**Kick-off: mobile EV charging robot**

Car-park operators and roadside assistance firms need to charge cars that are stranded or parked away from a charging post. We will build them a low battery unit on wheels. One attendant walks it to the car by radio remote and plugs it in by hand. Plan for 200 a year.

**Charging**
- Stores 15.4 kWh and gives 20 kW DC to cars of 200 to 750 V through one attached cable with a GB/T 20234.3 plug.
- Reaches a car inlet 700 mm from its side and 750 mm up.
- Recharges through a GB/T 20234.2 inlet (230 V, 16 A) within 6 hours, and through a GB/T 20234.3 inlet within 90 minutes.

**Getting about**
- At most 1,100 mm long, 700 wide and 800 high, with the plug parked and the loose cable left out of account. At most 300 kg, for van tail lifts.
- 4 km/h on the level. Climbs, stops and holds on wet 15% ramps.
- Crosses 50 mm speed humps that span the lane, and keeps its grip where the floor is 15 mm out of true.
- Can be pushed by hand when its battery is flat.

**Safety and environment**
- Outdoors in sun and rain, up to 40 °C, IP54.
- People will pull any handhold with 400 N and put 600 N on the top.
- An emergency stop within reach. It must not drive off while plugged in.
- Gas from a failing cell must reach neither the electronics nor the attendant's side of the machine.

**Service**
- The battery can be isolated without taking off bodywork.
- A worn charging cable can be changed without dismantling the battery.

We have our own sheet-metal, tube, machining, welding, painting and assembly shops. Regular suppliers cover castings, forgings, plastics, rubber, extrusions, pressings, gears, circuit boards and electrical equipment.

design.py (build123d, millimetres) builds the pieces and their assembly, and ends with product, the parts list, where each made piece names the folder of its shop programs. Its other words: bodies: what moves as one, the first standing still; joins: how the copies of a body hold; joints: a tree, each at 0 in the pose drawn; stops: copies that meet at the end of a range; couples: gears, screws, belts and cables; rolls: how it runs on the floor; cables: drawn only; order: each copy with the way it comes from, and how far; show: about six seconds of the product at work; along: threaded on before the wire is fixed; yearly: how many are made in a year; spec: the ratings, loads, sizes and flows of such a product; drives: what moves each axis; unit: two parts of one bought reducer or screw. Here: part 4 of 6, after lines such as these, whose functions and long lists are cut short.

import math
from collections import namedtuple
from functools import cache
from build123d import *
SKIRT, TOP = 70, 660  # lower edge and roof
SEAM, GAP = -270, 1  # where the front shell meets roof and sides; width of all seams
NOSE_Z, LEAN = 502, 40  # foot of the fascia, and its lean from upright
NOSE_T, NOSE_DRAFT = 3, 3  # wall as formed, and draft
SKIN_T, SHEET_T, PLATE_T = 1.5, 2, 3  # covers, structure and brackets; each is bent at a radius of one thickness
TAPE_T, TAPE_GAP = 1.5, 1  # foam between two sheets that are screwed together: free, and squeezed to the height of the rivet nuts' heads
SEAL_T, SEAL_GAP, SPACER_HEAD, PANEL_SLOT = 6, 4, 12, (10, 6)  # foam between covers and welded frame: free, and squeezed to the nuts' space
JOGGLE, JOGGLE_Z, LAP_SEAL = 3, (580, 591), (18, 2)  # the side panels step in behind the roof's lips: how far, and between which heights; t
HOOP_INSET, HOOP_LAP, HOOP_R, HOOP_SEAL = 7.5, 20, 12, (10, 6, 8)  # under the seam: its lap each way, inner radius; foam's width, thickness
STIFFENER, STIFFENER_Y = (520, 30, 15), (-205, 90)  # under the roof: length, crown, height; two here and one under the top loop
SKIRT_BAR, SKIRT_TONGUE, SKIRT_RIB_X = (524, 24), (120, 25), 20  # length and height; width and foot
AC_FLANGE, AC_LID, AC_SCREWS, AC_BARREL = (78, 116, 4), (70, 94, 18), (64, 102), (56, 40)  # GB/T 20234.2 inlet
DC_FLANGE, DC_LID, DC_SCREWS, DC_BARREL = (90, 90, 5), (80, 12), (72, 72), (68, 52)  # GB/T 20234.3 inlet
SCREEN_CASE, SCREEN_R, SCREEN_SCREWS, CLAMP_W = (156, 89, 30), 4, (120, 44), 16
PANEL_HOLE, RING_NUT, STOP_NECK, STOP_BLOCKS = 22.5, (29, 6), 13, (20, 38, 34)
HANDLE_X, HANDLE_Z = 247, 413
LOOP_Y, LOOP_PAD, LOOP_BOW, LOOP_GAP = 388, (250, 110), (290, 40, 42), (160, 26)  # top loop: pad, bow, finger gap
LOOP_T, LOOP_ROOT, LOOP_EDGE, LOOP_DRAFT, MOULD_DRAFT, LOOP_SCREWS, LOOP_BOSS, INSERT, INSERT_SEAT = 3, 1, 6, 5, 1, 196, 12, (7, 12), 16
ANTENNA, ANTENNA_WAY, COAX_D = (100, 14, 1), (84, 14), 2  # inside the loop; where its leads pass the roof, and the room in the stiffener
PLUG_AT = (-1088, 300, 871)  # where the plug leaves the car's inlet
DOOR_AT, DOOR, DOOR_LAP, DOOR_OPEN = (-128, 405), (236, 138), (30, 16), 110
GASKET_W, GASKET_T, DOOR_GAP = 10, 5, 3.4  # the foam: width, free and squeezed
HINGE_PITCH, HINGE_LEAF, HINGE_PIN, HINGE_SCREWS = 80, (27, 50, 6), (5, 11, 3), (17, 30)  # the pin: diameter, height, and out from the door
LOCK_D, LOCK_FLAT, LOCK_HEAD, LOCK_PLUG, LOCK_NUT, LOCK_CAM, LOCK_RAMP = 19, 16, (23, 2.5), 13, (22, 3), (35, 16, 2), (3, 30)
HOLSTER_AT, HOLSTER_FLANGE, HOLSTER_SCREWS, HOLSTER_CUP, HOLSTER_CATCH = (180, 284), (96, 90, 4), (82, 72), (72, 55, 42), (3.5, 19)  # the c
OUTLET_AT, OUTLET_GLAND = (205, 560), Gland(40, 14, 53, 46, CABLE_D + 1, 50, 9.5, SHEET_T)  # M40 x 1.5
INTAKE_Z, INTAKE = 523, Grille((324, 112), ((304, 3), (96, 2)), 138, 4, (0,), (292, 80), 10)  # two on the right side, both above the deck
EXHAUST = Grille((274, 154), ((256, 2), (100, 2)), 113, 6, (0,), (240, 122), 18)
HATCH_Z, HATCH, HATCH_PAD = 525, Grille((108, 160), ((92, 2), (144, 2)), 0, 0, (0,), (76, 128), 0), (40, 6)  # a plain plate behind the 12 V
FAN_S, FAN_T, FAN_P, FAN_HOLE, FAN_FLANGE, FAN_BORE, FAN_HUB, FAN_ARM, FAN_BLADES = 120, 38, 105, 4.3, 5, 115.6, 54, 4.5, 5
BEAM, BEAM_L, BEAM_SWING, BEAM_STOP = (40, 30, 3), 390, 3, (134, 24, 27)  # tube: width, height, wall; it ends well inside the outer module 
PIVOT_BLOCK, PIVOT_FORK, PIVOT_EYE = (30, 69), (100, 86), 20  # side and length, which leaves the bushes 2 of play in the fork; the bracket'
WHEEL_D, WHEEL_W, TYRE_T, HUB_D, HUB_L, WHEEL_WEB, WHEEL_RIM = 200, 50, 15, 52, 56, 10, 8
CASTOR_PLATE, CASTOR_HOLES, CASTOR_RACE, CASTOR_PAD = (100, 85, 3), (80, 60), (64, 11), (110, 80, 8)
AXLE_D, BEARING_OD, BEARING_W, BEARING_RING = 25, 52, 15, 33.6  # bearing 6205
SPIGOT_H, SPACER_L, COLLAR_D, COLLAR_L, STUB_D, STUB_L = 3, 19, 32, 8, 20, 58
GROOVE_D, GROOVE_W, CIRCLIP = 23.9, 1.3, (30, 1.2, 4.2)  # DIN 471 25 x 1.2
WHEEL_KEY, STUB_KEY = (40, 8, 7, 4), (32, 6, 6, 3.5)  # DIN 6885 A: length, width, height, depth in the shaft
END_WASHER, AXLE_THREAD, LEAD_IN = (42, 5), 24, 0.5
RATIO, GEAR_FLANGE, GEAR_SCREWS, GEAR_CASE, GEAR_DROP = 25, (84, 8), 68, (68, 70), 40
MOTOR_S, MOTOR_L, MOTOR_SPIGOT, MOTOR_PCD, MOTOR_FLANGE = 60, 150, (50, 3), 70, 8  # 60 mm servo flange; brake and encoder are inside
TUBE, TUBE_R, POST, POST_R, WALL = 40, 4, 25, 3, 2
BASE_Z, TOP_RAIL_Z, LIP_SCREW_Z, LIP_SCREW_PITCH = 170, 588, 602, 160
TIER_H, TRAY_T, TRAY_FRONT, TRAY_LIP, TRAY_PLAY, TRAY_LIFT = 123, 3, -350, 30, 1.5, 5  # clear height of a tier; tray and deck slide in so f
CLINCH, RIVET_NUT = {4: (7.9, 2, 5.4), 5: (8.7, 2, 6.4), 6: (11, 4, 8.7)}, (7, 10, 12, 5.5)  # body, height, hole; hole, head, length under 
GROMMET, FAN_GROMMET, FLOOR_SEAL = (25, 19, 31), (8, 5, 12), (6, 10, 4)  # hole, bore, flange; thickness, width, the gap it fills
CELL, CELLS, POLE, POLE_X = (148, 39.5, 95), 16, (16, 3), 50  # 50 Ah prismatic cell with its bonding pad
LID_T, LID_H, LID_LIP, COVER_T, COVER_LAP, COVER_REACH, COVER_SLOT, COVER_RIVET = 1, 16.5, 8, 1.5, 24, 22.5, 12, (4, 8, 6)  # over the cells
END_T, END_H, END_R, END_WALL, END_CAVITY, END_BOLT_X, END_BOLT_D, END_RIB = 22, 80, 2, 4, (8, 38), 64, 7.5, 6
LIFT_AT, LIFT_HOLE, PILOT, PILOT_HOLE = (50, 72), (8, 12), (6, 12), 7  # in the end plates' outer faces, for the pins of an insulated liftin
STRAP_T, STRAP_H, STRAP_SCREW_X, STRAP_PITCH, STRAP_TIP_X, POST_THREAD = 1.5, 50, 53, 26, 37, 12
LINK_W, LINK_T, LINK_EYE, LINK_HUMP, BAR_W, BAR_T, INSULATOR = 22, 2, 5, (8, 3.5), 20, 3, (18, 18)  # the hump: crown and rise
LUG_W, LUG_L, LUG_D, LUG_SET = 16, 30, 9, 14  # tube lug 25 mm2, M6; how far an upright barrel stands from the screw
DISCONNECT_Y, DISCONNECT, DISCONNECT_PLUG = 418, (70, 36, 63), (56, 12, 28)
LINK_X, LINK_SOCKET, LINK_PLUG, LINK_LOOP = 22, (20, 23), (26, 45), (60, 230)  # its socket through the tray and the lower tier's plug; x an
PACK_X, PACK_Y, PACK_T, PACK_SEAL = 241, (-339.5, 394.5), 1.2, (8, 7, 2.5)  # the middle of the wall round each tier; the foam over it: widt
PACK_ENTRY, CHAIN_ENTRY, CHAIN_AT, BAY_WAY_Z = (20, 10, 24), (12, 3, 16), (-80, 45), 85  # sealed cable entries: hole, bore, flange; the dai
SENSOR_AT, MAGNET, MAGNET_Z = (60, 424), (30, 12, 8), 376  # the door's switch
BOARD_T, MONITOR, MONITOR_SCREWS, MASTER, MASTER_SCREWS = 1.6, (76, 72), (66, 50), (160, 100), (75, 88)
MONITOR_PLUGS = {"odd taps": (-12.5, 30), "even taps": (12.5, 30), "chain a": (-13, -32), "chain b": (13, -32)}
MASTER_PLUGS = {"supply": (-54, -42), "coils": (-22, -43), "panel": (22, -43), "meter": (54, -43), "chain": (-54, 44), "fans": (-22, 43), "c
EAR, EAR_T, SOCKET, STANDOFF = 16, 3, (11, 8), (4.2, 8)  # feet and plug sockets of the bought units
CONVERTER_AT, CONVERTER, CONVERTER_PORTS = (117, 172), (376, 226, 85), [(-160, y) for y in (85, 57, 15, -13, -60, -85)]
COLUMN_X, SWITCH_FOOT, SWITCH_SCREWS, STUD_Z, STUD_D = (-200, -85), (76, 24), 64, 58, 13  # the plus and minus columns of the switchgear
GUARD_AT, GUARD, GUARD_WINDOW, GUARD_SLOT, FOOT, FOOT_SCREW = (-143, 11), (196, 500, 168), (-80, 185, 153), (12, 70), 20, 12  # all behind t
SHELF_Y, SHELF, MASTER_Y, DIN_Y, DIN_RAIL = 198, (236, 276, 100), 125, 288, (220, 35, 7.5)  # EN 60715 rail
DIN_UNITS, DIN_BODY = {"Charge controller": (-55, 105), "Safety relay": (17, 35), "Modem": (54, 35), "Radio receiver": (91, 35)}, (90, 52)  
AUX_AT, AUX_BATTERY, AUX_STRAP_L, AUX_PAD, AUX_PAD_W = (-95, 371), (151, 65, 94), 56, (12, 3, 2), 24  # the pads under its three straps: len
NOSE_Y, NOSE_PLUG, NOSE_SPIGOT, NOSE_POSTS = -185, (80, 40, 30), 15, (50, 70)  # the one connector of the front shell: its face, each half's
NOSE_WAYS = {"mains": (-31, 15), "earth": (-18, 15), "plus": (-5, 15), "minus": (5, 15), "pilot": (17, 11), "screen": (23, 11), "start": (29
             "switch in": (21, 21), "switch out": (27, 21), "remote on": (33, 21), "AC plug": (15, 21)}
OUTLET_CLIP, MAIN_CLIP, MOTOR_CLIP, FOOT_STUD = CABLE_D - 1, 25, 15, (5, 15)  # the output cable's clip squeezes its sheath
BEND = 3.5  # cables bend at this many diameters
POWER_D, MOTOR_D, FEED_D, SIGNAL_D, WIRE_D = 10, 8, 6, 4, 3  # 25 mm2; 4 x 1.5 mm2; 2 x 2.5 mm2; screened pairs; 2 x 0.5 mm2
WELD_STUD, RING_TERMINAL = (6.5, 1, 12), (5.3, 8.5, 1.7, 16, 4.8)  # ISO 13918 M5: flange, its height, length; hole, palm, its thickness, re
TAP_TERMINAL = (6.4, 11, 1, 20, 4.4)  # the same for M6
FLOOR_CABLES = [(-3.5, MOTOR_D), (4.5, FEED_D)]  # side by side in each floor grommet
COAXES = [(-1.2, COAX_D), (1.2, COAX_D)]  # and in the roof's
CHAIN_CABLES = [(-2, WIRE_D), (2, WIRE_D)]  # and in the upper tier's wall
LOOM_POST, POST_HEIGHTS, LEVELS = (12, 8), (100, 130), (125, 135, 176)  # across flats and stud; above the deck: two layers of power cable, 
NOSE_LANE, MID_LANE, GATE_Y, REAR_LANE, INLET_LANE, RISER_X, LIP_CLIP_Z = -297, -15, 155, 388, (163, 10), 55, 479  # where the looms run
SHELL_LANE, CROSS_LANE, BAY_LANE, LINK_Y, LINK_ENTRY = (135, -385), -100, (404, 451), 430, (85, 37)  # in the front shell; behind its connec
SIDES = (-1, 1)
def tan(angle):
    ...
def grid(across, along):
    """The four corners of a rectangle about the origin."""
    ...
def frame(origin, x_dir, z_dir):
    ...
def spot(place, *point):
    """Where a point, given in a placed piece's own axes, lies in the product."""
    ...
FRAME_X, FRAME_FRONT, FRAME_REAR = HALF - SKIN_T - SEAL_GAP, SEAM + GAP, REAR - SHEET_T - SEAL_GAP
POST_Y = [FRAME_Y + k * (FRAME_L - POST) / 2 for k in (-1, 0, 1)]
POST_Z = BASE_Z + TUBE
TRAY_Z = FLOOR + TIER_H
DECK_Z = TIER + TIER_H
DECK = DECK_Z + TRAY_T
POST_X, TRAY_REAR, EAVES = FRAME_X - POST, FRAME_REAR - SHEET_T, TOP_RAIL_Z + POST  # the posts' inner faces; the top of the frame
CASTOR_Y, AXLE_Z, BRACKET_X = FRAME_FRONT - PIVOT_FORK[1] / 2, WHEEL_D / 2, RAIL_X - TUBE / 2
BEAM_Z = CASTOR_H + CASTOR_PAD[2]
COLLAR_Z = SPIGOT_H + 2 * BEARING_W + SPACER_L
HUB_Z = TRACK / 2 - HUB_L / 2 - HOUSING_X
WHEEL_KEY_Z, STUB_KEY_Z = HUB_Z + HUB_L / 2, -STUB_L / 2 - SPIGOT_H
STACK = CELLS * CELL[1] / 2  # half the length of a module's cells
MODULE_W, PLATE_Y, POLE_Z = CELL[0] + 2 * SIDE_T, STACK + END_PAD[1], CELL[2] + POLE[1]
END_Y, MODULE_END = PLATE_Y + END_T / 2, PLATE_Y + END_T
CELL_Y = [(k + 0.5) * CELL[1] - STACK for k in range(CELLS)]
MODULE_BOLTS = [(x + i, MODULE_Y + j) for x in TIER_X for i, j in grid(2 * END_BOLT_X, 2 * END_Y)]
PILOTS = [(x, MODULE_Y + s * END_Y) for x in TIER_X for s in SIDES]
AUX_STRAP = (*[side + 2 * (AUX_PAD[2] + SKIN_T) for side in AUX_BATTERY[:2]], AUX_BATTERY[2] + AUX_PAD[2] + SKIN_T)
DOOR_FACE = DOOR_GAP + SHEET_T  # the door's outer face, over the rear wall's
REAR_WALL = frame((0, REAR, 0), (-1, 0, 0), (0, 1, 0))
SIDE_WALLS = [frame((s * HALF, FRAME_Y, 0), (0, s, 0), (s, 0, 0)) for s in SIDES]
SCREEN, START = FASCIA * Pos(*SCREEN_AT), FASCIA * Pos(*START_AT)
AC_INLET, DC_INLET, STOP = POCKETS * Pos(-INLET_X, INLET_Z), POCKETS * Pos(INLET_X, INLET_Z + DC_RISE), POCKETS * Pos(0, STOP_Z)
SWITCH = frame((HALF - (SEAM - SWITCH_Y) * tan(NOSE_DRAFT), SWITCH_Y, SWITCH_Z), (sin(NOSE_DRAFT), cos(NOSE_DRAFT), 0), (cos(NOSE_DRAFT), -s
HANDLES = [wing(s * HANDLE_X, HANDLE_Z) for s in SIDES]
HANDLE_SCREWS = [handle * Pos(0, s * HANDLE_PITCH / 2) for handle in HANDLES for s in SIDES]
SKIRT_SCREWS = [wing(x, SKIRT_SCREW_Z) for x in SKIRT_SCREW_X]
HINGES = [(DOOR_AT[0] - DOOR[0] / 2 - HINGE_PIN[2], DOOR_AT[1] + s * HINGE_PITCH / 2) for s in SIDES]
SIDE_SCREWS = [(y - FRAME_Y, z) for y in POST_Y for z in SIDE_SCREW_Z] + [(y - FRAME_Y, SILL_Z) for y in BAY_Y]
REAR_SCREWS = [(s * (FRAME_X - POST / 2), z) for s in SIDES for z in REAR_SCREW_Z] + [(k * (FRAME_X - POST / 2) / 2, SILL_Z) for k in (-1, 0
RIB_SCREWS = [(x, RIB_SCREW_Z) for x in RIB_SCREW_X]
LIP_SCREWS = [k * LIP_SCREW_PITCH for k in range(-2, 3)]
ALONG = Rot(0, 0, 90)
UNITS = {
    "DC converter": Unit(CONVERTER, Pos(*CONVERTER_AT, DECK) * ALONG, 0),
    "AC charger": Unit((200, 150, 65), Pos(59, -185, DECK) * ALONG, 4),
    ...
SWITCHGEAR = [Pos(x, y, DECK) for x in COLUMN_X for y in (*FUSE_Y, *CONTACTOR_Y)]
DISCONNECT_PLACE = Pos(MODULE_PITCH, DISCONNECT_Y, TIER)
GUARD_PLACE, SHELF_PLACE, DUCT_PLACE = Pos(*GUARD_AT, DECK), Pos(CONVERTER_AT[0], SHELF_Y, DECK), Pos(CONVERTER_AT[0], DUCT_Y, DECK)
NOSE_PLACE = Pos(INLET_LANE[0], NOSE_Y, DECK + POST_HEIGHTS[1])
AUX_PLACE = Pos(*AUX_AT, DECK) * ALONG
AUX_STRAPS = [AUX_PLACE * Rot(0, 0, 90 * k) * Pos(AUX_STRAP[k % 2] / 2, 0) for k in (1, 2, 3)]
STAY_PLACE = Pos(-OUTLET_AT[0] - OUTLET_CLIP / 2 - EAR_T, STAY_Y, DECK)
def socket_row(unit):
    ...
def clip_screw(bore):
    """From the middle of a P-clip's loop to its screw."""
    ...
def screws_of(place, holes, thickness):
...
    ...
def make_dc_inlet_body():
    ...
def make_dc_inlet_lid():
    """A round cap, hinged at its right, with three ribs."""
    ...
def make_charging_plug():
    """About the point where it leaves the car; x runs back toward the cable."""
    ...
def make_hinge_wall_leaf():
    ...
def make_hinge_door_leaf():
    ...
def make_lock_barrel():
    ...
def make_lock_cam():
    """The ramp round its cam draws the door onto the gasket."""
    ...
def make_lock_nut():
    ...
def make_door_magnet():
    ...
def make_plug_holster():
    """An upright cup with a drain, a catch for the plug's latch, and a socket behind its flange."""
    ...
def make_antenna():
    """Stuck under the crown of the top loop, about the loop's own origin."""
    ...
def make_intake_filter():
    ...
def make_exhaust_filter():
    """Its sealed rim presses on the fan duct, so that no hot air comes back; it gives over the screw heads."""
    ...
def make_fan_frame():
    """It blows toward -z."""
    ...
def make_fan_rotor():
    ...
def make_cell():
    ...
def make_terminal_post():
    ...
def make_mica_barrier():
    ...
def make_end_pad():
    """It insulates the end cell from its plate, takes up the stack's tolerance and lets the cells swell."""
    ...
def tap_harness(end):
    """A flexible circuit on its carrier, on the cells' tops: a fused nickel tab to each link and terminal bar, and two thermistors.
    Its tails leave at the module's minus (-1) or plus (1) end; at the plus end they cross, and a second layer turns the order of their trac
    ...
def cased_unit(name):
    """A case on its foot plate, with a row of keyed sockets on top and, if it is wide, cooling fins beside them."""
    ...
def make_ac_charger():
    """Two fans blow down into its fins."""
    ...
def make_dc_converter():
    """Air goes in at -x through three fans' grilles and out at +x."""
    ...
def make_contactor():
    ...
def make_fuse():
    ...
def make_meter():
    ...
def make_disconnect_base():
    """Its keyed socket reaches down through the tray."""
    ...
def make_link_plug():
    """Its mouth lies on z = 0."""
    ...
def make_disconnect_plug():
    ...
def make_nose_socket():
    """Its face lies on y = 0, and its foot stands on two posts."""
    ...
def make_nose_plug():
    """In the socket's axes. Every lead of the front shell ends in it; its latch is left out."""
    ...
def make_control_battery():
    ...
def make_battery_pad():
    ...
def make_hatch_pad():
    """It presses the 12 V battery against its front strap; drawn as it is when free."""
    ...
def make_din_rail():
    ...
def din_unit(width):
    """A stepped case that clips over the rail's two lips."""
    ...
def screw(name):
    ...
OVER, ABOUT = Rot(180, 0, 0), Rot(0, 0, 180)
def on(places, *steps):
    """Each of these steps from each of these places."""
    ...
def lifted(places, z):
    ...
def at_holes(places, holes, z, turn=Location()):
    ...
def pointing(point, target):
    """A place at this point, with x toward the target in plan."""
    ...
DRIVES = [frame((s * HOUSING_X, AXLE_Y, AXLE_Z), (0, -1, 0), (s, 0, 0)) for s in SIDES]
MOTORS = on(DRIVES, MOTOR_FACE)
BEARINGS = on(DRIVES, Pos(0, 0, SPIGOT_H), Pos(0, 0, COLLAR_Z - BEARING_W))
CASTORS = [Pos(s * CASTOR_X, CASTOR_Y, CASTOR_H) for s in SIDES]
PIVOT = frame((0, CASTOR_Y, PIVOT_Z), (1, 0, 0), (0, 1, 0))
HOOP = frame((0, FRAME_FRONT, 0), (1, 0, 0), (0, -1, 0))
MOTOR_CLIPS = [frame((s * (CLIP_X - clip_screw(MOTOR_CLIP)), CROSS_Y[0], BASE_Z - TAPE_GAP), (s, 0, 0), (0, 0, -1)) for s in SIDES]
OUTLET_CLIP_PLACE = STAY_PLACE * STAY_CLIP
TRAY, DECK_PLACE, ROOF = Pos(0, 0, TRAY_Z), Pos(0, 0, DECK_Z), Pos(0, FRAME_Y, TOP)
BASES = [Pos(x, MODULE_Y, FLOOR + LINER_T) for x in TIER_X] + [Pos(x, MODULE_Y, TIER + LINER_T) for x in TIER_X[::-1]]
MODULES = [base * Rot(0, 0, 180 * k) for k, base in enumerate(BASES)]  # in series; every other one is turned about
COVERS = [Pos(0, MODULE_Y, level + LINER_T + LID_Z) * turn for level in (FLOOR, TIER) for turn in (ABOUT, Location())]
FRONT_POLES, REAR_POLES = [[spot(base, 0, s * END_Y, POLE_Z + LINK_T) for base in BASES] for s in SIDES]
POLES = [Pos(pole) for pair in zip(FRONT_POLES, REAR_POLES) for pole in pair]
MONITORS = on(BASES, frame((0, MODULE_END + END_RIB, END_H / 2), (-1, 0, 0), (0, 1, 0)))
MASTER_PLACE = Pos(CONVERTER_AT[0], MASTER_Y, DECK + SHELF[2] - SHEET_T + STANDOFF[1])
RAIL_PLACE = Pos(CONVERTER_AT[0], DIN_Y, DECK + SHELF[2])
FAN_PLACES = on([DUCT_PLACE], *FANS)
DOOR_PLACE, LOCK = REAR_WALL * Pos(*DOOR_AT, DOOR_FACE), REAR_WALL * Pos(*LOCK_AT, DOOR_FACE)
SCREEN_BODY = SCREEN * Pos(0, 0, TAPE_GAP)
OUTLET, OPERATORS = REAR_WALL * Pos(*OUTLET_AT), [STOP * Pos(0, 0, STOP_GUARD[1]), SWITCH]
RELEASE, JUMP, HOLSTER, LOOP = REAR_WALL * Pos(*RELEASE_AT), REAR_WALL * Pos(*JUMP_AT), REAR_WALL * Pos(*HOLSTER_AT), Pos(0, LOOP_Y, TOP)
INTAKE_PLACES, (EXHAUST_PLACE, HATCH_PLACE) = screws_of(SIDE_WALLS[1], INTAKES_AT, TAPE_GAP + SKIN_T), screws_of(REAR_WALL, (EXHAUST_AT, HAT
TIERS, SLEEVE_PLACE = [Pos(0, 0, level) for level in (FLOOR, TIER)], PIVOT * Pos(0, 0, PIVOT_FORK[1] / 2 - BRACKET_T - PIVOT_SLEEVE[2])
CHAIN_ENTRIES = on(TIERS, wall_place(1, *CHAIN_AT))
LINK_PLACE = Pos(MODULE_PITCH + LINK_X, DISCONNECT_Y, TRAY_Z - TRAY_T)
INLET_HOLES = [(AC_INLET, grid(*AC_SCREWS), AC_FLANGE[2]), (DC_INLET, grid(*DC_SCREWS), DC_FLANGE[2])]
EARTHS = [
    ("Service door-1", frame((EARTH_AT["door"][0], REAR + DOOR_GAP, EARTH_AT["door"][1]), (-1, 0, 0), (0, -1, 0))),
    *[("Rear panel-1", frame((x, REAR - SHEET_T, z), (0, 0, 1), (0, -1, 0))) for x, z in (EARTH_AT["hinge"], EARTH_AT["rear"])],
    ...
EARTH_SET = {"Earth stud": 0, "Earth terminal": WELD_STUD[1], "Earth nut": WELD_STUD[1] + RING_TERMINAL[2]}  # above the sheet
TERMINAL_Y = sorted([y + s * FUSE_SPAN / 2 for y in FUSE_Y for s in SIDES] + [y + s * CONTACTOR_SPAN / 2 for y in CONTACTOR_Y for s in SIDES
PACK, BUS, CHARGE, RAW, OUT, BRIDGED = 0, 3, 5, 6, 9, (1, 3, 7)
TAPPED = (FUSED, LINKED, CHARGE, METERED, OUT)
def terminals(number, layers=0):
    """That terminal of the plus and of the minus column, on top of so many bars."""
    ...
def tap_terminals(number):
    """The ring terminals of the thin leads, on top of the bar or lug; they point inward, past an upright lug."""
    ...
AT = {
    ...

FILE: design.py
    "Axle bolt": lifted(DRIVES, HUB_Z + HUB_L + END_WASHER[1]),
    "Gearbox screw": at_holes(DRIVES, grid(GEAR_SCREWS, GEAR_SCREWS), -GEAR_FLANGE[1], OVER),
    "Motor screw": at_holes(MOTORS, MOTOR_HOLES, MOTOR_FLANGE),
    "Castor screw": at_holes(CASTORS, grid(*CASTOR_HOLES), -CASTOR_PLATE[2], OVER),
    "Clip screw": at_holes(MOTOR_CLIPS, [(clip_screw(MOTOR_CLIP), 0)], SHEET_T) + screws_of(OUTLET_CLIP_PLACE, [(clip_screw(OUTLET_CLIP), 0)], SHEET_T),
    "Loom post": LOOM_POSTS[0],
    "Tall loom post": LOOM_POSTS[1],
    "Loom clip": LOW_CLIPS + HIGH_CLIPS + [LOOM_CLIP],
    "Loom screw": screws_of(NOSE_PLACE, NOSE_HOLES, SHEET_T) + at_holes(LOW_CLIPS + HIGH_CLIPS, [(clip_screw(MAIN_CLIP), 0)], SHEET_T) + lifted(LIP_CLIP_HOLES, SHEET_T),
    "Cell": at_holes(MODULES, [(0, y) for y in CELL_Y], 0),
    "Cell link": at_holes(MODULES, [(POLE_X if k % 2 else -POLE_X, y) for k, y in enumerate(CELL_Y[:-1])], POLE_Z, ALONG),
    "End pad": on(MODULES, Pos(0, STACK), ABOUT * Pos(0, STACK)),
    "End plate": on(MODULES, Pos(0, PLATE_Y), ABOUT * Pos(0, PLATE_Y)),
    "Side sheet": on(MODULES, *[frame((s * CELL[0] / 2, 0, CELL[2] / 2), (0, 0, 1), (s, 0, 0)) for s in SIDES[::-1]]),
    "Module strap": on(lifted(MODULES, END_H / 2), Location(), ABOUT),
    "Strap screw": on(MODULES, *[frame((x, s * (MODULE_END + STRAP_T), END_H / 2 + z), (1, 0, 0), (0, s, 0)) for s in SIDES for x, z in grid(2 * STRAP_SCREW_X, STRAP_PITCH)]),
    "Terminal post": at_holes(MODULES, [(0, s * END_Y) for s in SIDES], END_H),
    "Terminal bar": on(MODULES, *[pointing(Vector(0, s * END_Y, POLE_Z), (POLE_X, s * CELL_Y[-1])) for s in SIDES]),
    "Mica barrier": on([BASES[k] for k in (0, 1, 4, 5)], Pos(MODULE_W / 2 + STRAP_T, 0)),
    "Monitor screw": at_holes(MONITORS, grid(*MONITOR_SCREWS), BOARD_T),
    "Module bolt": at_holes(BASES, grid(2 * END_BOLT_X, 2 * END_Y), END_H),
    "Module busbar": [pointing(poles[k], tuple(poles[k + 1])) for poles, k in ((REAR_POLES, 0), (FRONT_POLES, 1), (FRONT_POLES, 3), (REAR_POLES, 4))],
    "Pack lug": [Pos(poles[k]) * Location((0, 0, BAR_T), (0, 0, turn)) * OVER for poles, k, turn in ((FRONT_POLES, 0, -90), (REAR_POLES, 2, 90), (REAR_POLES, 3, 90), (FRONT_POLES, 5, -90))],
    "Terminal screw": lifted(POLES, BAR_T),
    "Terminal cover": COVERS,
    "Cover rivet": at_holes(COVERS, COVER_HOLES, COVER_T),
    "Frame screw": [frame((s * (POST_X + WALL), POST_Y[0], z), (0, 1, 0), (s, 0, 0)) for s in SIDES for z in POST_BOLT_Z],  # their heads lie inside the posts
    "Fuse": SWITCHGEAR[0:2],
    "Meter": SWITCHGEAR[5:7],
    "Contactor": SWITCHGEAR[2:5] + SWITCHGEAR[7:10],
    "Switchgear busbar": on([place for number in BRIDGED for place in terminals(number)], ALONG),
    "Switchgear lug": on(terminals(PACK), Rot(0, 0, -90)) + [place * Rot(0, 0, turn) for place, turn in zip(terminals(OUT), (90, 135))],
    "Upright lug": terminals(BUS, 1) + terminals(CHARGE) + terminals(RAW),
    "Tap terminal": [place for number in TAPPED for place in tap_terminals(number)],
    "Switchgear screw": [place * Pos(0, 0, TAP_TERMINAL[2] * (number in TAPPED)) for number in range(len(TERMINAL_Y)) for place in terminals(number, 2 if number == BUS else 1)],
    "Standoff": screws_of(MASTER_PLACE, MASTER_HOLES, -STANDOFF[1]),
    "Master screw": screws_of(MASTER_PLACE, MASTER_HOLES, BOARD_T),
    "Rail screw": screws_of(RAIL_PLACE, DIN_HOLES, 1),
    "Fan screw": at_holes(FAN_PLACES, grid(FAN_P, FAN_P), -SKIN_T, OVER),
    **{name: lifted([place for _, place in EARTHS], z) for name, z in EARTH_SET.items()},
    "Fan nut": at_holes(FAN_PLACES, grid(FAN_P, FAN_P), FAN_T),
    "Fan grommet": on([DUCT_PLACE], *[Pos(way) for way in FAN_WAYS]),
    "Battery pad": on(AUX_STRAPS, Pos(-FOOT_SCREW, 0, AUX_STRAP[2] - SKIN_T), frame((-SKIN_T, 0, AUX_STRAP[2] - FOOT), (0, 0, 1), (1, 0, 0))),
    "Pan screw": PAN_SCREWS,
    "Tray screw": TRAY_SCREWS,
    "Deck screw": DECK_SCREWS,
    "Foot nut": FOOT_NUTS,
    "Handle bracket": [Location((0, 0, HANDLE_Z), (0, 180, 0)), Pos(0, 0, HANDLE_Z)],
    "Handle screw": on(HANDLE_SCREWS, Pos(0, 0, -NOSE_T - PLATE_T) * OVER),
    "Handle sleeve": lifted(HANDLE_SCREWS, -NOSE_T),
    "Handle seal": lifted(HANDLE_SCREWS, TAPE_GAP - TAPE_T),
    "Skirt screw": SKIRT_SCREWS,
    "Screen clamp": at_holes([SCREEN_BODY], [(0, s * SCREEN_SCREWS[1] / 2) for s in SIDES], -SCREEN_CASE[2] - SHEET_T),
    "Clamp screw": at_holes([SCREEN_BODY], grid(*SCREEN_SCREWS), -SCREEN_CASE[2] - SHEET_T, OVER),
    "Inlet screw": [place for inlet, holes, flange in INLET_HOLES for place in screws_of(inlet, holes, flange)],
    "Inlet nut": [place for inlet, holes, _ in INLET_HOLES for place in at_holes([inlet], holes, -NOSE_T, OVER)],
    "Hinge": screws_of(REAR_WALL, HINGES, 0),
    "Hinge screw": screws_of(REAR_WALL, hinge_holes(-1), HINGE_LEAF[2]) + screws_of(REAR_WALL, hinge_holes(1), DOOR_FACE + HINGE_LEAF[2]),
    "Holster screw": screws_of(REAR_WALL, HOLSTER_HOLES, HOLSTER_FLANGE[2]),
    "Rear screw": screws_of(REAR_WALL, REAR_SCREWS + RIB_SCREWS, 0),
    "Grille screw": at_holes(INTAKE_PLACES, grille_holes(INTAKE), 0) + screws_of(EXHAUST_PLACE, grille_holes(EXHAUST), 0),
    "Hatch screw": screws_of(HATCH_PLACE, grille_holes(HATCH), 0),
    "Side screw": at_holes(SIDE_WALLS, SIDE_SCREWS, 0),
    "Lip screw": at_holes(SIDE_WALLS, [(y, LIP_SCREW_Z) for y in LIP_SCREWS], 0),
    "Roof stiffener": [Pos(0, y, TOP - SKIN_T) for y in (*STIFFENER_Y, LOOP_Y)],
    "Loop insert": at_holes([LOOP], [(s * LOOP_SCREWS / 2, 0) for s in SIDES], 0, OVER),
    "Loop screw": at_holes([LOOP], [(s * LOOP_SCREWS / 2, 0) for s in SIDES], -2 * SKIN_T, OVER),
}


def seats(hosts, screws, depth, turn=OVER):
    """A nut so far under the head of each screw; the screws are shared evenly among the copies that hold the nuts."""
    return [(hosts[k * len(hosts) // len(screws)], place * Pos(0, 0, -depth) * turn) for k, place in enumerate(screws)]


def under(sheet, level, points):
    return seats([sheet], [Pos(*point, level) for point in points], 0)


# The nuts, studs and pins that are pressed into sheet or set in tube, each with the copy that holds it
SEATS = {
    "Module nut": under("Floor pan-1", POST_Z, MODULE_BOLTS) + under("Battery tray-1", TRAY_Z, MODULE_BOLTS),
    "Pilot pin": [(host, Pos(*at, level)) for host, level in (("Floor pan-1", POST_Z), ("Battery tray-1", TRAY_Z)) for at in PILOTS],
    "Foot stud": [("Equipment deck-1", Pos(*at, DECK_Z)) for at in plan_of(FOOT_NUTS)],
    "Frame nut": seats([f"Ledge-{k + 1}" for k in range(len(AT["Ledge"]))], AT["Ledge screw"], TRAY_T + PLATE_T) + seats(["Handle bracket-1", "Handle bracket-2"], AT["Frame screw"], WALL + PLATE_T),
    "Sheet nut": [
        *under("Floor pan-1", POST_Z, plan_of(PAN_SCREWS)), *under("Battery tray-1", TRAY_Z, plan_of(TRAY_SCREWS)), *under("Equipment deck-1", DECK_Z, plan_of(DECK_SCREWS + LOOM_POSTS[0] + LOOM_POSTS[1])),
        *seats(["Equipment deck-1"], LIP_CLIP_HOLES, TRAY_T),
        *seats(["Control shelf-1"], AT["Rail screw"], 1 + SHEET_T), *seats(["Cable stay-1"], AT["Clip screw"][2:], SHEET_T + PLATE_T),
        *seats(["Rear panel-1", "Service door-1"], AT["Hinge screw"], HINGE_LEAF[2] + SHEET_T), *seats(["Rear panel-1"], AT["Holster screw"], HOLSTER_FLANGE[2] + SHEET_T)],
    "Skirt nut": seats(["Skirt bracket-1"], SKIRT_SCREWS, NOSE_T + SHEET_T),
    "Spacer nut": [
        *seats([f"Post-{k}" for k in (3, 2, 1, 4, 5, 6)], at_holes(SIDE_WALLS, SIDE_SCREWS[:-2], 0), SKIN_T + SEAL_GAP, Location()), *seats(["Floor pan-1"], SILL_SCREWS[:4], SKIN_T + SEAL_GAP, Location()),
        *seats(["Post-6", "Post-3", "Floor pan-1"], AT["Rear screw"][:9], SHEET_T + SEAL_GAP, Location()), *seats(["Roof rib-1"], AT["Rear screw"][9:], SHEET_T + SEAL_GAP, Location())],
    "Rivet nut": [
        *seats(["Right panel-1"], AT["Grille screw"][:-4], SKIN_T + TAPE_GAP, Location()), *seats(["Rear panel-1"], AT["Grille screw"][-4:] + AT["Hatch screw"], SKIN_T + TAPE_GAP, Location()),
        *seats(["Top rail-1", "Top rail-2"], AT["Lip screw"], SKIN_T + SEAL_GAP, Location()), *seats(["Cross member-1"], AT["Clip screw"][:2], SHEET_T + TAPE_GAP, Location())],
}
AT.update({name: [place for _, place in nuts] for name, nuts in SEATS.items()})

if __name__ == "__main__":
    assembly = Compound(children=[
        # Frame
        *[place * make_base_rail() for place in AT["Base rail"]],  # Base rail
        *[place * make_cross_member() for place in AT["Cross member"]],  # Cross member
        *[place * make_outrigger() for place in AT["Outrigger"]],  # Outrigger
        *[place * make_post() for place in AT["Post"]],  # Post
        *[place * make_top_rail() for place in AT["Top rail"]],  # Top rail
        *[place * make_rail_cap() for place in AT["Rail cap"]],  # Rail cap
        *[place * make_ledge() for place in AT["Ledge"]],  # Ledge
        HOOP * make_seam_hoop(),  # Seam hoop-1
        HOOP * Pos(0, 0, -HOOP_LAP) * make_roof_bow(),  # Roof bow-1
        Pos(0, CASTOR_Y, POST_Z) * make_beam_bracket(),  # Beam bracket-1
        *[place * make_drive_bracket() for place in AT["Drive bracket"]],  # Drive bracket
        Pos(0, 0, POST_Z) * make_floor_pan(),  # Floor pan-1
        Location() * make_skirt_bracket(),  # Skirt bracket-1
        *[Pos(s * (SKIRT_RIB_X + PLATE_T / 2), 0) * make_skirt_rib() for s in SIDES],  # Skirt rib
        TRAY * make_battery_tray(),  # Battery tray-1
        DECK_PLACE * make_equipment_deck(),  # Equipment deck-1
        *[place * make_pack_front_wall() for place in TIERS],  # Pack front wall
        *[place * make_pack_rear_wall() for place in TIERS],  # Pack rear wall
        *[place * make_pack_seal() for place in (TRAY, DECK_PLACE)],  # Pack seal
        *[place * make_pack_vent() for place in AT["Pack vent"]],  # Pack vent
        *[place * make_pack_vent_nut() for place in AT["Pack vent nut"]],  # Pack vent nut
        *[place * grommet(PACK_ENTRY, PACK_T) for place in AT["Pack entry"]],  # Pack entry
        CHAIN_ENTRIES[0] * grommet(CHAIN_ENTRY, PACK_T),  # Lower chain entry-1
        CHAIN_ENTRIES[1] * grommet(CHAIN_ENTRY, PACK_T, *CHAIN_CABLES),  # Upper chain entry-1
        *[place * make_drain() for place in AT["Drain"]],  # Drain
        *[place * clinch_nut(6) for place in AT["Module nut"]],  # Module nut
        *[place * clinch_pin(PILOT) for place in AT["Pilot pin"]],  # Pilot pin
        *[place * clinch_pin(FOOT_STUD) for place in AT["Foot stud"]],  # Foot stud
        *[place * lock_nut(5) for place in AT["Foot nut"]],  # Foot nut
        *[place * clinch_nut(6) for place in AT["Frame nut"]],  # Frame nut
        *[place * clinch_nut(5) for place in AT["Sheet nut"]],  # Sheet nut
        *[place * clinch_nut(4) for place in AT["Skirt nut"]],  # Skirt nut
        *[place * rivet_nut(RIVET_NUT[1], TAPE_GAP) for place in AT["Rivet nut"]],  # Rivet nut
        *[place * rivet_nut(SPACER_HEAD, SEAL_GAP) for place in AT["Spacer nut"]],  # Spacer nut
        *[place * grommet(GROMMET, SHEET_T, *FLOOR_CABLES) for place in AT["Floor grommet"]],  # Floor grommet
        *[place * grommet(GROMMET, TRAY_T) for place in AT["Grommet"]],  # Grommet
        # Drives and castors
        *[place * make_bearing_housing() for place in DRIVES],  # Bearing housing
        *[place * make_shaft_seal() for place in lifted(DRIVES, COLLAR_Z)],  # Shaft seal
        *[place * make_bearing_outer_ring() for place in BEARINGS],  # Bearing outer ring
        *[place * make_bearing_inner_ring() for place in BEARINGS],  # Bearing inner ring

        *[place * make_outer_spacer() for place in lifted(DRIVES, SPIGOT_H + BEARING_W)],  # Outer spacer
        *[place * make_inner_spacer() for place in lifted(DRIVES, SPIGOT_H + BEARING_W)],  # Inner spacer
        *[place * make_stub_axle() for place in DRIVES],  # Stub axle
        *[place * make_circlip() for place in lifted(DRIVES, SPIGOT_H - CIRCLIP[1])],  # Circlip
        *[place * parallel_key(WHEEL_KEY) for place in on(DRIVES, KEYWAYS[0][1])],  # Wheel key
        *[place * parallel_key(STUB_KEY) for place in on(DRIVES, KEYWAYS[1][1])],  # Gearbox key
        *[place * make_wheel_centre() for place in lifted(DRIVES, WHEEL_KEY_Z)],  # Wheel centre
        *[place * make_tyre() for place in lifted(DRIVES, WHEEL_KEY_Z)],  # Tyre
        *[place * make_end_washer() for place in lifted(DRIVES, HUB_Z + HUB_L)],  # End washer
        *[place * make_gearbox_case() for place in DRIVES],  # Gearbox case
        *[place * make_gearbox_output() for place in DRIVES],  # Gearbox output
        *[place * make_gearbox_input() for place in MOTORS],  # Gearbox input
        *[place * make_motor_stator() for place in MOTORS],  # Motor stator
        *[place * make_motor_rotor() for place in MOTORS],  # Motor rotor
        *[place * p_clip(MOTOR_CLIP) for place in MOTOR_CLIPS],  # Motor cable clip
        frame((-BEAM_L / 2, CASTOR_Y, BEAM_Z + BEAM[1] / 2), (0, 1, 0), (1, 0, 0)) * make_castor_beam(),  # Castor beam-1
        *[place * make_castor_pad() for place in AT["Castor pad"]],  # Castor pad
        PIVOT * make_pivot_block(),  # Pivot block-1
        *[place * make_pivot_bush() for place in AT["Pivot bush"]],  # Pivot bush
        SLEEVE_PLACE * make_pivot_sleeve(),  # Pivot sleeve-1
        PIVOT * Pos(0, 0, PIVOT_FORK[1] / 2) * screw("Pivot bolt"),  # Pivot bolt-1
        SLEEVE_PLACE * OVER * lock_nut(12),  # Pivot nut-1
        *[place * make_castor_plate() for place in CASTORS],  # Castor plate
        *[place * make_castor_fork() for place in CASTORS],  # Castor fork
        *[place * make_castor_wheel() for place in on(CASTORS, CASTOR_AXIS)],  # Castor wheel
        # Battery
        *[place * make_cell() for place in AT["Cell"]],  # Cell
        *[place * make_cell_link() for place in AT["Cell link"]],  # Cell link
        *[place * make_module_liner() for place in MODULES],  # Module liner
        *[place * make_side_sheet() for place in AT["Side sheet"]],  # Side sheet
        *[place * make_end_pad() for place in AT["End pad"]],  # End pad
        *[place * make_end_plate() for place in AT["End plate"]],  # End plate
        *[place * make_module_strap() for place in AT["Module strap"]],  # Module strap
        *[place * make_terminal_post() for place in AT["Terminal post"]],  # Terminal post
        *[place * make_terminal_bar() for place in AT["Terminal bar"]],  # Terminal bar
        *[place * tap_harness(-1) for place in lifted(MODULES[1::2], CELL[2])],  # Tap harness
        *[place * tap_harness(1) for place in lifted(MODULES[::2], CELL[2])],  # Crossed tap harness
        *[place * make_module_lid() for place in lifted(MODULES, CELL[2])],  # Module lid
        *[place * make_mica_barrier() for place in AT["Mica barrier"]],  # Mica barrier
        *[place * make_monitor_board() for place in MONITORS],  # Monitor board
        *[place * make_module_busbar() for place in AT["Module busbar"]],  # Module busbar
        *[place * make_lug() for place in AT["Pack lug"]],  # Pack lug
        *[place * make_terminal_cover() for place in AT["Terminal cover"]],  # Terminal cover
        *[place * make_cover_rivet() for place in AT["Cover rivet"]],  # Cover rivet
        DISCONNECT_PLACE * make_disconnect_base(),  # Disconnect base-1
        DISCONNECT_PLACE * make_disconnect_plug(),  # Disconnect plug-1
        LINK_PLACE * make_link_plug(),  # Link plug-1
        AUX_PLACE * make_control_battery(),  # Control battery-1
        *[place * make_battery_strap() for place in AUX_STRAPS],  # Battery strap
        *[place * make_battery_pad() for place in AT["Battery pad"]],  # Battery pad
        # Power and control
        UNITS["DC converter"].place * make_dc_converter(),  # DC converter-1
        UNITS["AC charger"].place * make_ac_charger(),  # AC charger-1
        UNITS["Drive supply"].place * cased_unit("Drive supply"),  # Drive supply-1
        UNITS["Control supply"].place * cased_unit("Control supply"),  # Control supply-1
        UNITS["Vehicle supply"].place * cased_unit("Vehicle supply"),  # Vehicle supply-1
        UNITS["Brake release unit"].place * cased_unit("Brake release unit"),  # Brake release unit-1
        UNITS["Voltage transducer"].place * cased_unit("Voltage transducer"),  # Voltage transducer-1
        UNITS["Pre-charge unit"].place * cased_unit("Pre-charge unit"),  # Pre-charge unit-1
        UNITS["Auxiliary fuse block"].place * cased_unit("Auxiliary fuse block"),  # Auxiliary fuse block-1
        UNITS["Control fuse"].place * cased_unit("Control fuse"),  # Control fuse-1
        UNITS["Insulation monitor"].place * cased_unit("Insulation monitor"),  # Insulation monitor-1
        UNITS["Earth bar"].place * cased_unit("Earth bar"),  # Earth bar-1
        UNITS["Door sensor"].place * cased_unit("Door sensor"),  # Door sensor-1
        UNITS["Motor driver"].place * cased_unit("Motor driver"),  # Motor driver-1
        *[place * make_fuse() for place in AT["Fuse"]],  # Fuse
        *[place * make_meter() for place in AT["Meter"]],  # Meter
        *[place * make_contactor() for place in AT["Contactor"]],  # Contactor
        *[place * make_switchgear_busbar() for place in AT["Switchgear busbar"]],  # Switchgear busbar
        *[place * make_lug() for place in AT["Switchgear lug"]],  # Switchgear lug
        *[place * make_upright_lug() for place in AT["Upright lug"]],  # Upright lug
        *[place * ring_terminal(TAP_TERMINAL) for place in AT["Tap terminal"]],  # Tap terminal
        GUARD_PLACE * make_switchgear_guard(),  # Switchgear guard-1
        SHELF_PLACE * make_control_shelf(),  # Control shelf-1
        *[place * make_standoff() for place in AT["Standoff"]],  # Standoff
        MASTER_PLACE * make_master_board(),  # Master board-1
        RAIL_PLACE * make_din_rail(),  # DIN rail-1
        RAIL_PLACE * Pos(DIN_UNITS["Charge controller"][0], 0) * din_unit(DIN_UNITS["Charge controller"][1]),  # Charge controller-1
        RAIL_PLACE * Pos(DIN_UNITS["Safety relay"][0], 0) * din_unit(DIN_UNITS["Safety relay"][1]),  # Safety relay-1
        RAIL_PLACE * Pos(DIN_UNITS["Modem"][0], 0) * din_unit(DIN_UNITS["Modem"][1]),  # Modem-1
        RAIL_PLACE * Pos(DIN_UNITS["Radio receiver"][0], 0) * din_unit(DIN_UNITS["Radio receiver"][1]),  # Radio receiver-1
        DUCT_PLACE * make_fan_duct(),  # Fan duct-1
        *[place * make_fan_frame() for place in FAN_PLACES],  # Fan frame
        *[place * make_fan_rotor() for place in FAN_PLACES],  # Fan rotor
        *[place * lock_nut(4) for place in AT["Fan nut"]],  # Fan nut
        *[place * grommet(FAN_GROMMET, SKIN_T) for place in AT["Fan grommet"]],  # Fan grommet
        STAY_PLACE * make_cable_stay(),  # Cable stay-1
        OUTLET_CLIP_PLACE * p_clip(OUTLET_CLIP),  # Output cable clip-1
        *[place * loom_post(POST_HEIGHTS[0]) for place in AT["Loom post"]],  # Loom post
        *[place * loom_post(POST_HEIGHTS[1]) for place in AT["Tall loom post"]],  # Tall loom post
        *[place * p_clip(MAIN_CLIP) for place in AT["Loom clip"]],  # Loom clip
        RISER_CLIP * p_clip(POWER_D),  # Riser clip-1
        NOSE_PLACE * make_nose_socket(),  # Nose socket-1
        NOSE_PLACE * make_nose_plug(),  # Nose plug-1
        *[place * make_earth_stud() for place in AT["Earth stud"]],  # Earth stud
        *[place * ring_terminal(RING_TERMINAL) for place in AT["Earth terminal"]],  # Earth terminal
        *[place * lock_nut(5) for place in AT["Earth nut"]],  # Earth nut
        # Front
        Location() * make_front_shell(),  # Front shell-1
        Pos(0, 0, POST_Z) * make_floor_seal(),  # Floor seal-1
        HOOP * Pos(0, 0, HOOP_LAP - HOOP_SEAL[0] / 2 - GAP) * make_seam_seal(),  # Seam seal-1
        HOOP * Pos(0, 0, GAP + HOOP_SEAL[0] / 2 - HOOP_LAP) * make_roof_seal(),  # Roof seal-1
        *[place * make_handle() for place in lifted(HANDLES, TAPE_GAP)],  # Handle
        *[place * make_handle_sleeve() for place in AT["Handle sleeve"]],  # Handle sleeve
        *[place * make_handle_seal() for place in AT["Handle seal"]],  # Handle seal
        *[place * make_handle_bracket() for place in AT["Handle bracket"]],  # Handle bracket
        SCREEN_BODY * make_screen_case(),  # Screen case-1
        SCREEN_BODY * make_screen_face(),  # Screen face-1
        SCREEN_BODY * make_screen_gasket(),  # Screen gasket-1
        *[place * make_screen_clamp() for place in AT["Screen clamp"]],  # Screen clamp
        START * make_start_body(),  # Start button body-1
        START * make_start_cap(),  # Start button cap-1
        START * Pos(0, 0, -NOSE_T - RING_NUT[1]) * make_start_nut(),  # Start button nut-1
        STOP * make_stop_collar(),  # Stop collar-1
        OPERATORS[0] * make_operator_body(),  # Stop body-1
        OPERATORS[0] * make_stop_head(),  # Stop head-1
        STOP * Pos(0, 0, -NOSE_T - RING_NUT[1]) * make_operator_nut(),  # Stop nut-1
        OPERATORS[0] * make_operator_contacts(),  # Stop contacts-1
        SWITCH * make_operator_body(),  # Main switch body-1
        SWITCH * make_switch_knob(),  # Main switch knob-1
        SWITCH * Pos(0, 0, -NOSE_T - RING_NUT[1]) * make_operator_nut(),  # Main switch nut-1
        SWITCH * make_operator_contacts(),  # Main switch contacts-1
        AC_INLET * make_ac_inlet_body(),  # AC inlet body-1
        AC_INLET * make_ac_inlet_lid(),  # AC inlet lid-1
        DC_INLET * make_dc_inlet_body(),  # DC inlet body-1
        DC_INLET * make_dc_inlet_lid(),  # DC inlet lid-1
        *[place * lock_nut(4) for place in AT["Inlet nut"]],  # Inlet nut
        # Rear, sides and roof
        REAR_WALL * make_rear_panel(),  # Rear panel-1
        DOOR_PLACE * make_service_door(),  # Service door-1
        REAR_WALL * Pos(*DOOR_AT) * make_door_gasket(),  # Door gasket-1
        *[place * make_hinge_wall_leaf() for place in AT["Hinge"]],  # Hinge wall leaf
        *[place * make_hinge_door_leaf() for place in AT["Hinge"]],  # Hinge door leaf
        LOCK * make_lock_barrel(),  # Lock barrel-1
        LOCK * make_lock_cam(),  # Lock cam-1
        LOCK * Pos(0, 0, -SHEET_T - LOCK_NUT[1]) * make_lock_nut(),  # Lock nut-1
        REAR_WALL * Pos(-SENSOR_AT[0], MAGNET_Z, DOOR_GAP) * make_door_magnet(),  # Door magnet-1
        HOLSTER * make_plug_holster(),  # Plug holster-1
        RELEASE * make_operator_body(),  # Brake release body-1
        RELEASE * make_release_head(),  # Brake release head-1
        RELEASE * Pos(0, 0, -SHEET_T - RING_NUT[1]) * make_operator_nut(),  # Brake release nut-1
        RELEASE * make_operator_contacts(),  # Brake release contacts-1
        JUMP * make_jump_socket(),  # Jump socket-1
        JUMP * Pos(0, 0, -SHEET_T - RING_NUT[1]) * make_operator_nut(),  # Jump socket nut-1
        OUTLET * gland_body(OUTLET_GLAND),  # Outlet gland-1
        OUTLET * Pos(0, 0, -SHEET_T - OUTLET_GLAND.nut_t) * gland_nut(OUTLET_GLAND),  # Outlet gland nut-1
        EXHAUST_PLACE * make_exhaust_grille(),  # Exhaust grille-1
        EXHAUST_PLACE * Pos(0, 0, -SKIN_T - TAPE_GAP) * grille_seal(EXHAUST),  # Exhaust seal-1
        EXHAUST_PLACE * Pos(0, 0, -SKIN_T) * make_exhaust_filter(),  # Exhaust filter-1
        HATCH_PLACE * make_battery_hatch(),  # Battery hatch-1
        HATCH_PLACE * Pos(0, 0, -SKIN_T - TAPE_GAP) * grille_seal(HATCH),  # Hatch seal-1
        HATCH_PLACE * Pos(0, DECK + AUX_BATTERY[2] / 2 - HATCH_Z, -SKIN_T / 2) * make_hatch_pad(),  # Hatch pad-1
        REAR_WALL * Pos(0, 0, -SHEET_T) * make_rear_seal(),  # Rear seal-1
        *[place * make_side_seal() for place in lifted(SIDE_WALLS, -SKIN_T - SEAL_GAP)],  # Side seal
        *[place * make_lap_seal() for place in lifted(SIDE_WALLS, -JOGGLE)],  # Lap seal
        SIDE_WALLS[0] * make_left_panel(),  # Left panel-1
        SIDE_WALLS[1] * make_right_panel(),  # Right panel-1
        *[place * make_intake_grille() for place in INTAKE_PLACES],  # Intake grille
        *[place * grille_seal(INTAKE) for place in lifted(INTAKE_PLACES, -SKIN_T - TAPE_GAP)],  # Intake seal
        *[place * make_intake_filter() for place in lifted(INTAKE_PLACES, -SKIN_T)],  # Intake filter
        ROOF * make_top_cover(),  # Top cover-1
        frame((0, FRAME_REAR, 0), (1, 0, 0), (0, -1, 0)) * make_roof_rib(),  # Roof rib-1
        *[place * make_roof_stiffener() for place in AT["Roof stiffener"]],  # Roof stiffener
        LOOP * make_top_loop(),  # Top loop-1
        LOOP * make_antenna(),  # Antenna-1
        LOOP * Pos(ANTENNA_WAY[0], 0) * grommet(FAN_GROMMET, SKIN_T, *COAXES),  # Antenna grommet-1
        *[place * make_loop_insert() for place in AT["Loop insert"]],  # Loop insert
        Pos(PLUG_AT) * make_charging_plug(),  # Charging plug-1
        # Screws
        *[place * screw("Housing bolt") for place in AT["Housing bolt"]],  # Housing bolt
        *[place * screw("Axle bolt") for place in AT["Axle bolt"]],  # Axle bolt
        *[place * screw("Gearbox screw") for place in AT["Gearbox screw"]],  # Gearbox screw
        *[place * screw("Motor screw") for place in AT["Motor screw"]],  # Motor screw
        *[place * screw("Castor screw") for place in AT["Castor screw"]],  # Castor screw
        *[place * screw("Clip screw") for place in AT["Clip screw"]],  # Clip screw
        *[place * screw("Module bolt") for place in AT["Module bolt"]],  # Module bolt
        *[place * screw("Strap screw") for place in AT["Strap screw"]],  # Strap screw
        *[place * screw("Terminal screw") for place in AT["Terminal screw"]],  # Terminal screw
        *[place * screw("Monitor screw") for place in AT["Monitor screw"]],  # Monitor screw
        *[place * screw("Master screw") for place in AT["Master screw"]],  # Master screw
        *[place * screw("Frame screw") for place in AT["Frame screw"]],  # Frame screw
        *[place * screw("Pan screw") for place in AT["Pan screw"]],  # Pan screw
        *[place * screw("Tray screw") for place in AT["Tray screw"]],  # Tray screw
        *[place * screw("Deck screw") for place in AT["Deck screw"]],  # Deck screw
        *[place * screw("Ledge screw") for place in AT["Ledge screw"]],  # Ledge screw
        *[place * screw("Loom screw") for place in AT["Loom screw"]],  # Loom screw
        *[place * screw("Grille screw") for place in AT["Grille screw"]],  # Grille screw
        *[place * screw("Hatch screw") for place in AT["Hatch screw"]],  # Hatch screw
        *[place * screw("Rail screw") for place in AT["Rail screw"]],  # Rail screw
        *[place * screw("Switchgear screw") for place in AT["Switchgear screw"]],  # Switchgear screw
        *[place * screw("Fan screw") for place in AT["Fan screw"]],  # Fan screw
        *[place * screw("Side screw") for place in AT["Side screw"]],  # Side screw
        *[place * screw("Rear screw") for place in AT["Rear screw"]],  # Rear screw
        *[place * screw("Lip screw") for place in AT["Lip screw"]],  # Lip screw
        *[place * screw("Hinge screw") for place in AT["Hinge screw"]],  # Hinge screw
        *[place * screw("Holster screw") for place in AT["Holster screw"]],  # Holster screw
        *[place * screw("Loop screw") for place in AT["Loop screw"]],  # Loop screw
        *[place * screw("Handle screw") for place in AT["Handle screw"]],  # Handle screw
        *[place * screw("Skirt screw") for place in AT["Skirt screw"]],  # Skirt screw
        *[place * screw("Inlet screw") for place in AT["Inlet screw"]],  # Inlet screw
        *[place * screw("Clamp screw") for place in AT["Clamp screw"]],  # Clamp screw
    ])


# Wiring
ORANGE, BLACK, GREY, RED, EARTH, WRAP, AMBER = "orange rubber", "black rubber", "grey plastic", "red plastic", "green plastic", "#d8d4cc plastic", "#c8781e plastic"
LOW, MIDDLE, LOOM = [DECK + level for level in LEVELS]
SIGNAL, HIGH = [DECK + height + MAIN_CLIP / 2 + EAR_T for height in POST_HEIGHTS]  # through the clips
RISER_Y, SHELF_FRONT = TRAY_FRONT - MAIN_CLIP / 2 - EAR_T, SHELF_Y - SHELF[1] / 2


def threaded(d, finish, points, ways, held_by="chassis"):
    bodies = ["chassis"] * (len(points) - 1) + [held_by]
    return {"d": d, "finish": finish, "through": [[body, [round(v, 2) for v in point], [round(v, 3) for v in way]] for body, point, way in zip(bodies, points, ways)]}


def cable(d, finish, *corners, held_by="chassis"):
    """Straight runs between these corners, each corner rounded to the cable's bend."""
    corners = [Vector(*corner) for corner in corners]
    runs = [b - a for a, b in zip(corners, corners[1:])]
    wants = [0, *[BEND * d * tan(a.get_angle(b) / 2) for a, b in zip(runs, runs[1:])], 0]
    fits = [min(1, run.length / max(a + b, d)) for run, a, b in zip(runs, wants, wants[1:])]
    cuts = [want * min(fits[max(k - 1, 0):k + 1]) for k, want in enumerate(wants)]
    points, ways = [], []
    for start, run, before, after in zip(corners, runs, cuts, cuts[1:]):
        for along in (before, run.length - after):
            point = start + run.normalized() * along
            if not points or (point - points[-1]).length > d / 4:
                points, ways = points + [point], ways + [run.normalized()]
    return threaded(d, finish, points[:-1] + corners[-1:], ways, held_by)


def hanging(d, finish, points, first, last, held_by="chassis"):
    """A free cable through these points, which leaves and arrives in the given directions."""
    points = [Vector(*point) for point in points]
    ways = [((b - a).normalized() + (c - b).normalized()).normalized() for a, b, c in zip(points, points[1:], points[2:])]
    return threaded(d, finish, points, [Vector(*first).normalized(), *ways, Vector(*last).normalized()], held_by)


def over(point, level):
    return (point.X, point.Y, level)


def arch(d, finish, start, end, level, *plan):
    """Up from one socket, along these corners in plan, and down into another."""
    return cable(d, finish, start, over(start, level), *[(*corner, level) for corner in plan], over(end, level), end)


def loom(d, finish, start, end, *corners):
    """Up from one socket to the first of these corners' level, through them all, and down into another."""
    return cable(d, finish, start, over(start, corners[0][2]), *corners, over(end, corners[-1][2]), end)


def up_the_nose(z):
    """From this height through the clip on the deck's lip, and along the nose lane."""
    return [(RISER_X, RISER_Y, z), (RISER_X, RISER_Y, SIGNAL), (RISER_X - FOOT, NOSE_LANE, SIGNAL)]


def middle_lane(start, end):
    return [(MID_LANE, start, SIGNAL), (MID_LANE, end, SIGNAL)]


TO_MASTER, TO_RAIL = (2 * FOOT, SHELF_FRONT, MIDDLE), (FOOT, SHELF_Y + FOOT, LOOM)


def socket(name, number):
    unit = UNITS[name]
    return spot(unit.place, *(socket_row(unit) or CONVERTER_PORTS)[number], unit.size[2] + SOCKET[1])


def master(plug):
    return spot(MASTER_PLACE, *MASTER_PLUGS[plug], BOARD_T)


def din_terminal(name, across, row):
    """In the front (-1) or rear (1) row of terminals of a unit on the rail."""
    return spot(RAIL_PLACE, DIN_UNITS[name][0] + across * SOCKET[0], row * SOCKET[0], DIN_RAIL[2] - EAR_T + DIN_BODY[1])


def barrel(lug):
    return spot(lug, LUG_L, 0, LUG_D / 2)


def upright(number, column):
    return spot(terminals(number, number == BUS)[column], LUG_SET, 0, LUG_L)


def tap(d, finish, number, column, end, *corners):
    """A thin lead from a ring terminal of the switchgear, up and through these corners into a socket."""
    start, knee = [spot(tap_terminals(number)[column], TAP_TERMINAL[3] + out, 0, TAP_TERMINAL[4] / 2) for out in (0, BEND * d - GAP)]
    return cable(d, finish, start, knee, over(knee, SIGNAL), *[(*corner, SIGNAL) for corner in corners], over(end, SIGNAL), end)


def inlet_lead(inlet, size, across):
    """Where a lead leaves the top of an inlet's contact chamber."""
    return spot(inlet, across, math.sqrt(size[0] ** 2 / 4 - across ** 2), POWER_D - size[1])


def inlet_side(inlet, size, rise):
    """And where one leaves the side that looks toward the middle."""
    return spot(inlet, -math.copysign(math.sqrt(size[0] ** 2 / 4 - rise ** 2), inlet.position.X), rise, POWER_D - size[1])


def nose_way(name, side):
    """Where a lead enters the nose plug (-1) or leaves its socket (1)."""
    across, rise = NOSE_WAYS[name]
    return spot(NOSE_PLACE, across, side * NOSE_PLUG[1], rise)


def to_plug(d, finish, name, *corners):
    """A lead of the front shell, through these corners into the nose plug; it passes no clip of the chassis, and comes away with the shell."""
    end = nose_way(name, -1)
    return cable(d, finish, *corners, (end.X, NOSE_LANE, end.Z), end)


def from_socket(d, finish, name, end, *corners):
    """The same lead on the chassis: out of the nose socket, across the deck, through these corners and down into a socket."""
    start = nose_way(name, 1)
    dip = [(INLET_LANE[0] - FOOT / 2, CROSS_LANE, SIGNAL)] * (start.X > INLET_LANE[0])  # under the inlet's power leads
    return cable(d, finish, start, (start.X, CROSS_LANE, start.Z), *dip, *corners, over(end, corners[-1][2]), end)


def monitor_lead(module, plug):
    """Out of a plug of a monitor board to the lane behind the modules."""
    start = spot(MONITORS[module], *MONITOR_PLUGS[plug], BOARD_T)
    return [start, Vector(start.X, REAR_LANE, start.Z)]

def pack_cables():
    """Each leaves its tier through a sealed entry. The lower tier's link is crimped to its plug on the bench, and has the slack to be plugged in from behind once the tray is in."""
    minus, lower, upper, plus = [barrel(lug) for lug in AT["Pack lug"]]
    plus_end, minus_end = [barrel(lug) for lug in AT["Switchgear lug"][:2]]
    (slack_x, slack_z), (knee_x, rise), lip, turn = LINK_LOOP, LINK_ENTRY, TRAY_FRONT - POWER_D / 2 - EAR_T, PACK_Y[0] - BEND * POWER_D - POWER_D + GAP
    link, side = spot(LINK_PLACE, 0, 0, -LINK_PLUG[1]), spot(DISCONNECT_PLACE, -DISCONNECT[0] / 2, 0, rise)
    return [cable(POWER_D, ORANGE, plus, (plus.X, turn, plus.Z), (plus_end.X, turn, plus_end.Z), plus_end),
            cable(POWER_D, ORANGE, minus, (minus.X, turn, minus.Z), (minus_end.X, lip, upper.Z - POWER_D), (minus_end.X, lip, minus_end.Z), minus_end),
            cable(POWER_D, ORANGE, lower, (lower.X, LINK_Y, lower.Z), (slack_x, LINK_Y, lower.Z), (slack_x, link.Y, slack_z), over(link, slack_z), link),
            cable(POWER_D, ORANGE, upper, (upper.X, LINK_Y, upper.Z), (knee_x, LINK_Y, upper.Z), (knee_x, side.Y, side.Z), side)]


def converter_cables():
    ends = [(RAW, 1, LOW), (RAW, 0, MIDDLE, (COLUMN_X[1] + FOOT, TERMINAL_Y[RAW])), (BUS, 1, LOW), (BUS, 0, MIDDLE, (COLUMN_X[1] + FOOT, TERMINAL_Y[BUS] + FOOT))]
    return [arch(POWER_D, ORANGE, upright(number, column), socket("DC converter", k), level, *plan) for k, (number, column, level, *plan) in enumerate(ends)]


def inlet_cables():
    """The DC inlet's two power leads, its protective earth and its pilot lead; the AC inlet's three cores and pilot share one cable, and its plug switch has its own. All part at the nose connector."""
    cables, y = [], INLET_LANE[1]
    for column, (s, name) in enumerate(zip(SIDES, ("plus", "minus"))):
        start, way, end, side = upright(CHARGE, column), nose_way(name, 1), inlet_lead(DC_INLET, DC_BARREL, s * 1.5 * POWER_D), s * POWER_D / 2
        jog = [(COLUMN_X[1] - FOOT, y + side, HIGH)] * (column == 0)
        cables += [cable(POWER_D, ORANGE, start, over(start, HIGH), *jog, (way.X, y + side, HIGH), way), to_plug(POWER_D, ORANGE, name, end, over(end, NOSE_Z))]
    pilot, earth, mains = inlet_side(DC_INLET, DC_BARREL, POWER_D), inlet_side(DC_INLET, DC_BARREL, -POWER_D), inlet_side(AC_INLET, AC_BARREL, 0)
    plugged = inlet_side(AC_INLET, AC_BARREL, POWER_D)
    controller, charger, feed, knee, riser = din_terminal("Charge controller", 3, -1), socket("AC charger", 3), nose_way("mains", 1), pilot.X - BEND * MOTOR_D, MID_LANE - 2 * FOOT
    return [*cables,
            to_plug(FEED_D, GREY, "pilot", pilot, (knee + MOTOR_D, pilot.Y, pilot.Z), (knee + MOTOR_D, pilot.Y, NOSE_Z)), from_socket(FEED_D, GREY, "pilot", controller, *middle_lane(CROSS_LANE, MASTER_Y), TO_RAIL),
            to_plug(MOTOR_D, EARTH, "earth", earth, (knee, earth.Y, earth.Z), (knee, earth.Y, NOSE_Z)), from_socket(MOTOR_D, EARTH, "earth", socket("Earth bar", 1), *middle_lane(CROSS_LANE, DIN_Y + FOOT)),
            to_plug(MOTOR_D, ORANGE, "mains", mains, (riser, mains.Y, mains.Z), (riser, SHELL_LANE[1], NOSE_Z), (*SHELL_LANE, NOSE_Z)), cable(MOTOR_D, ORANGE, feed, (feed.X, charger.Y, feed.Z), over(charger, feed.Z), charger),
            to_plug(SIGNAL_D, RED, "AC plug", plugged, (riser, plugged.Y, plugged.Z), (riser, SHELL_LANE[1], NOSE_Z), (*SHELL_LANE, NOSE_Z)),
            from_socket(SIGNAL_D, RED, "AC plug", din_terminal("Safety relay", 1, -1), *middle_lane(CROSS_LANE, MASTER_Y), TO_RAIL)]
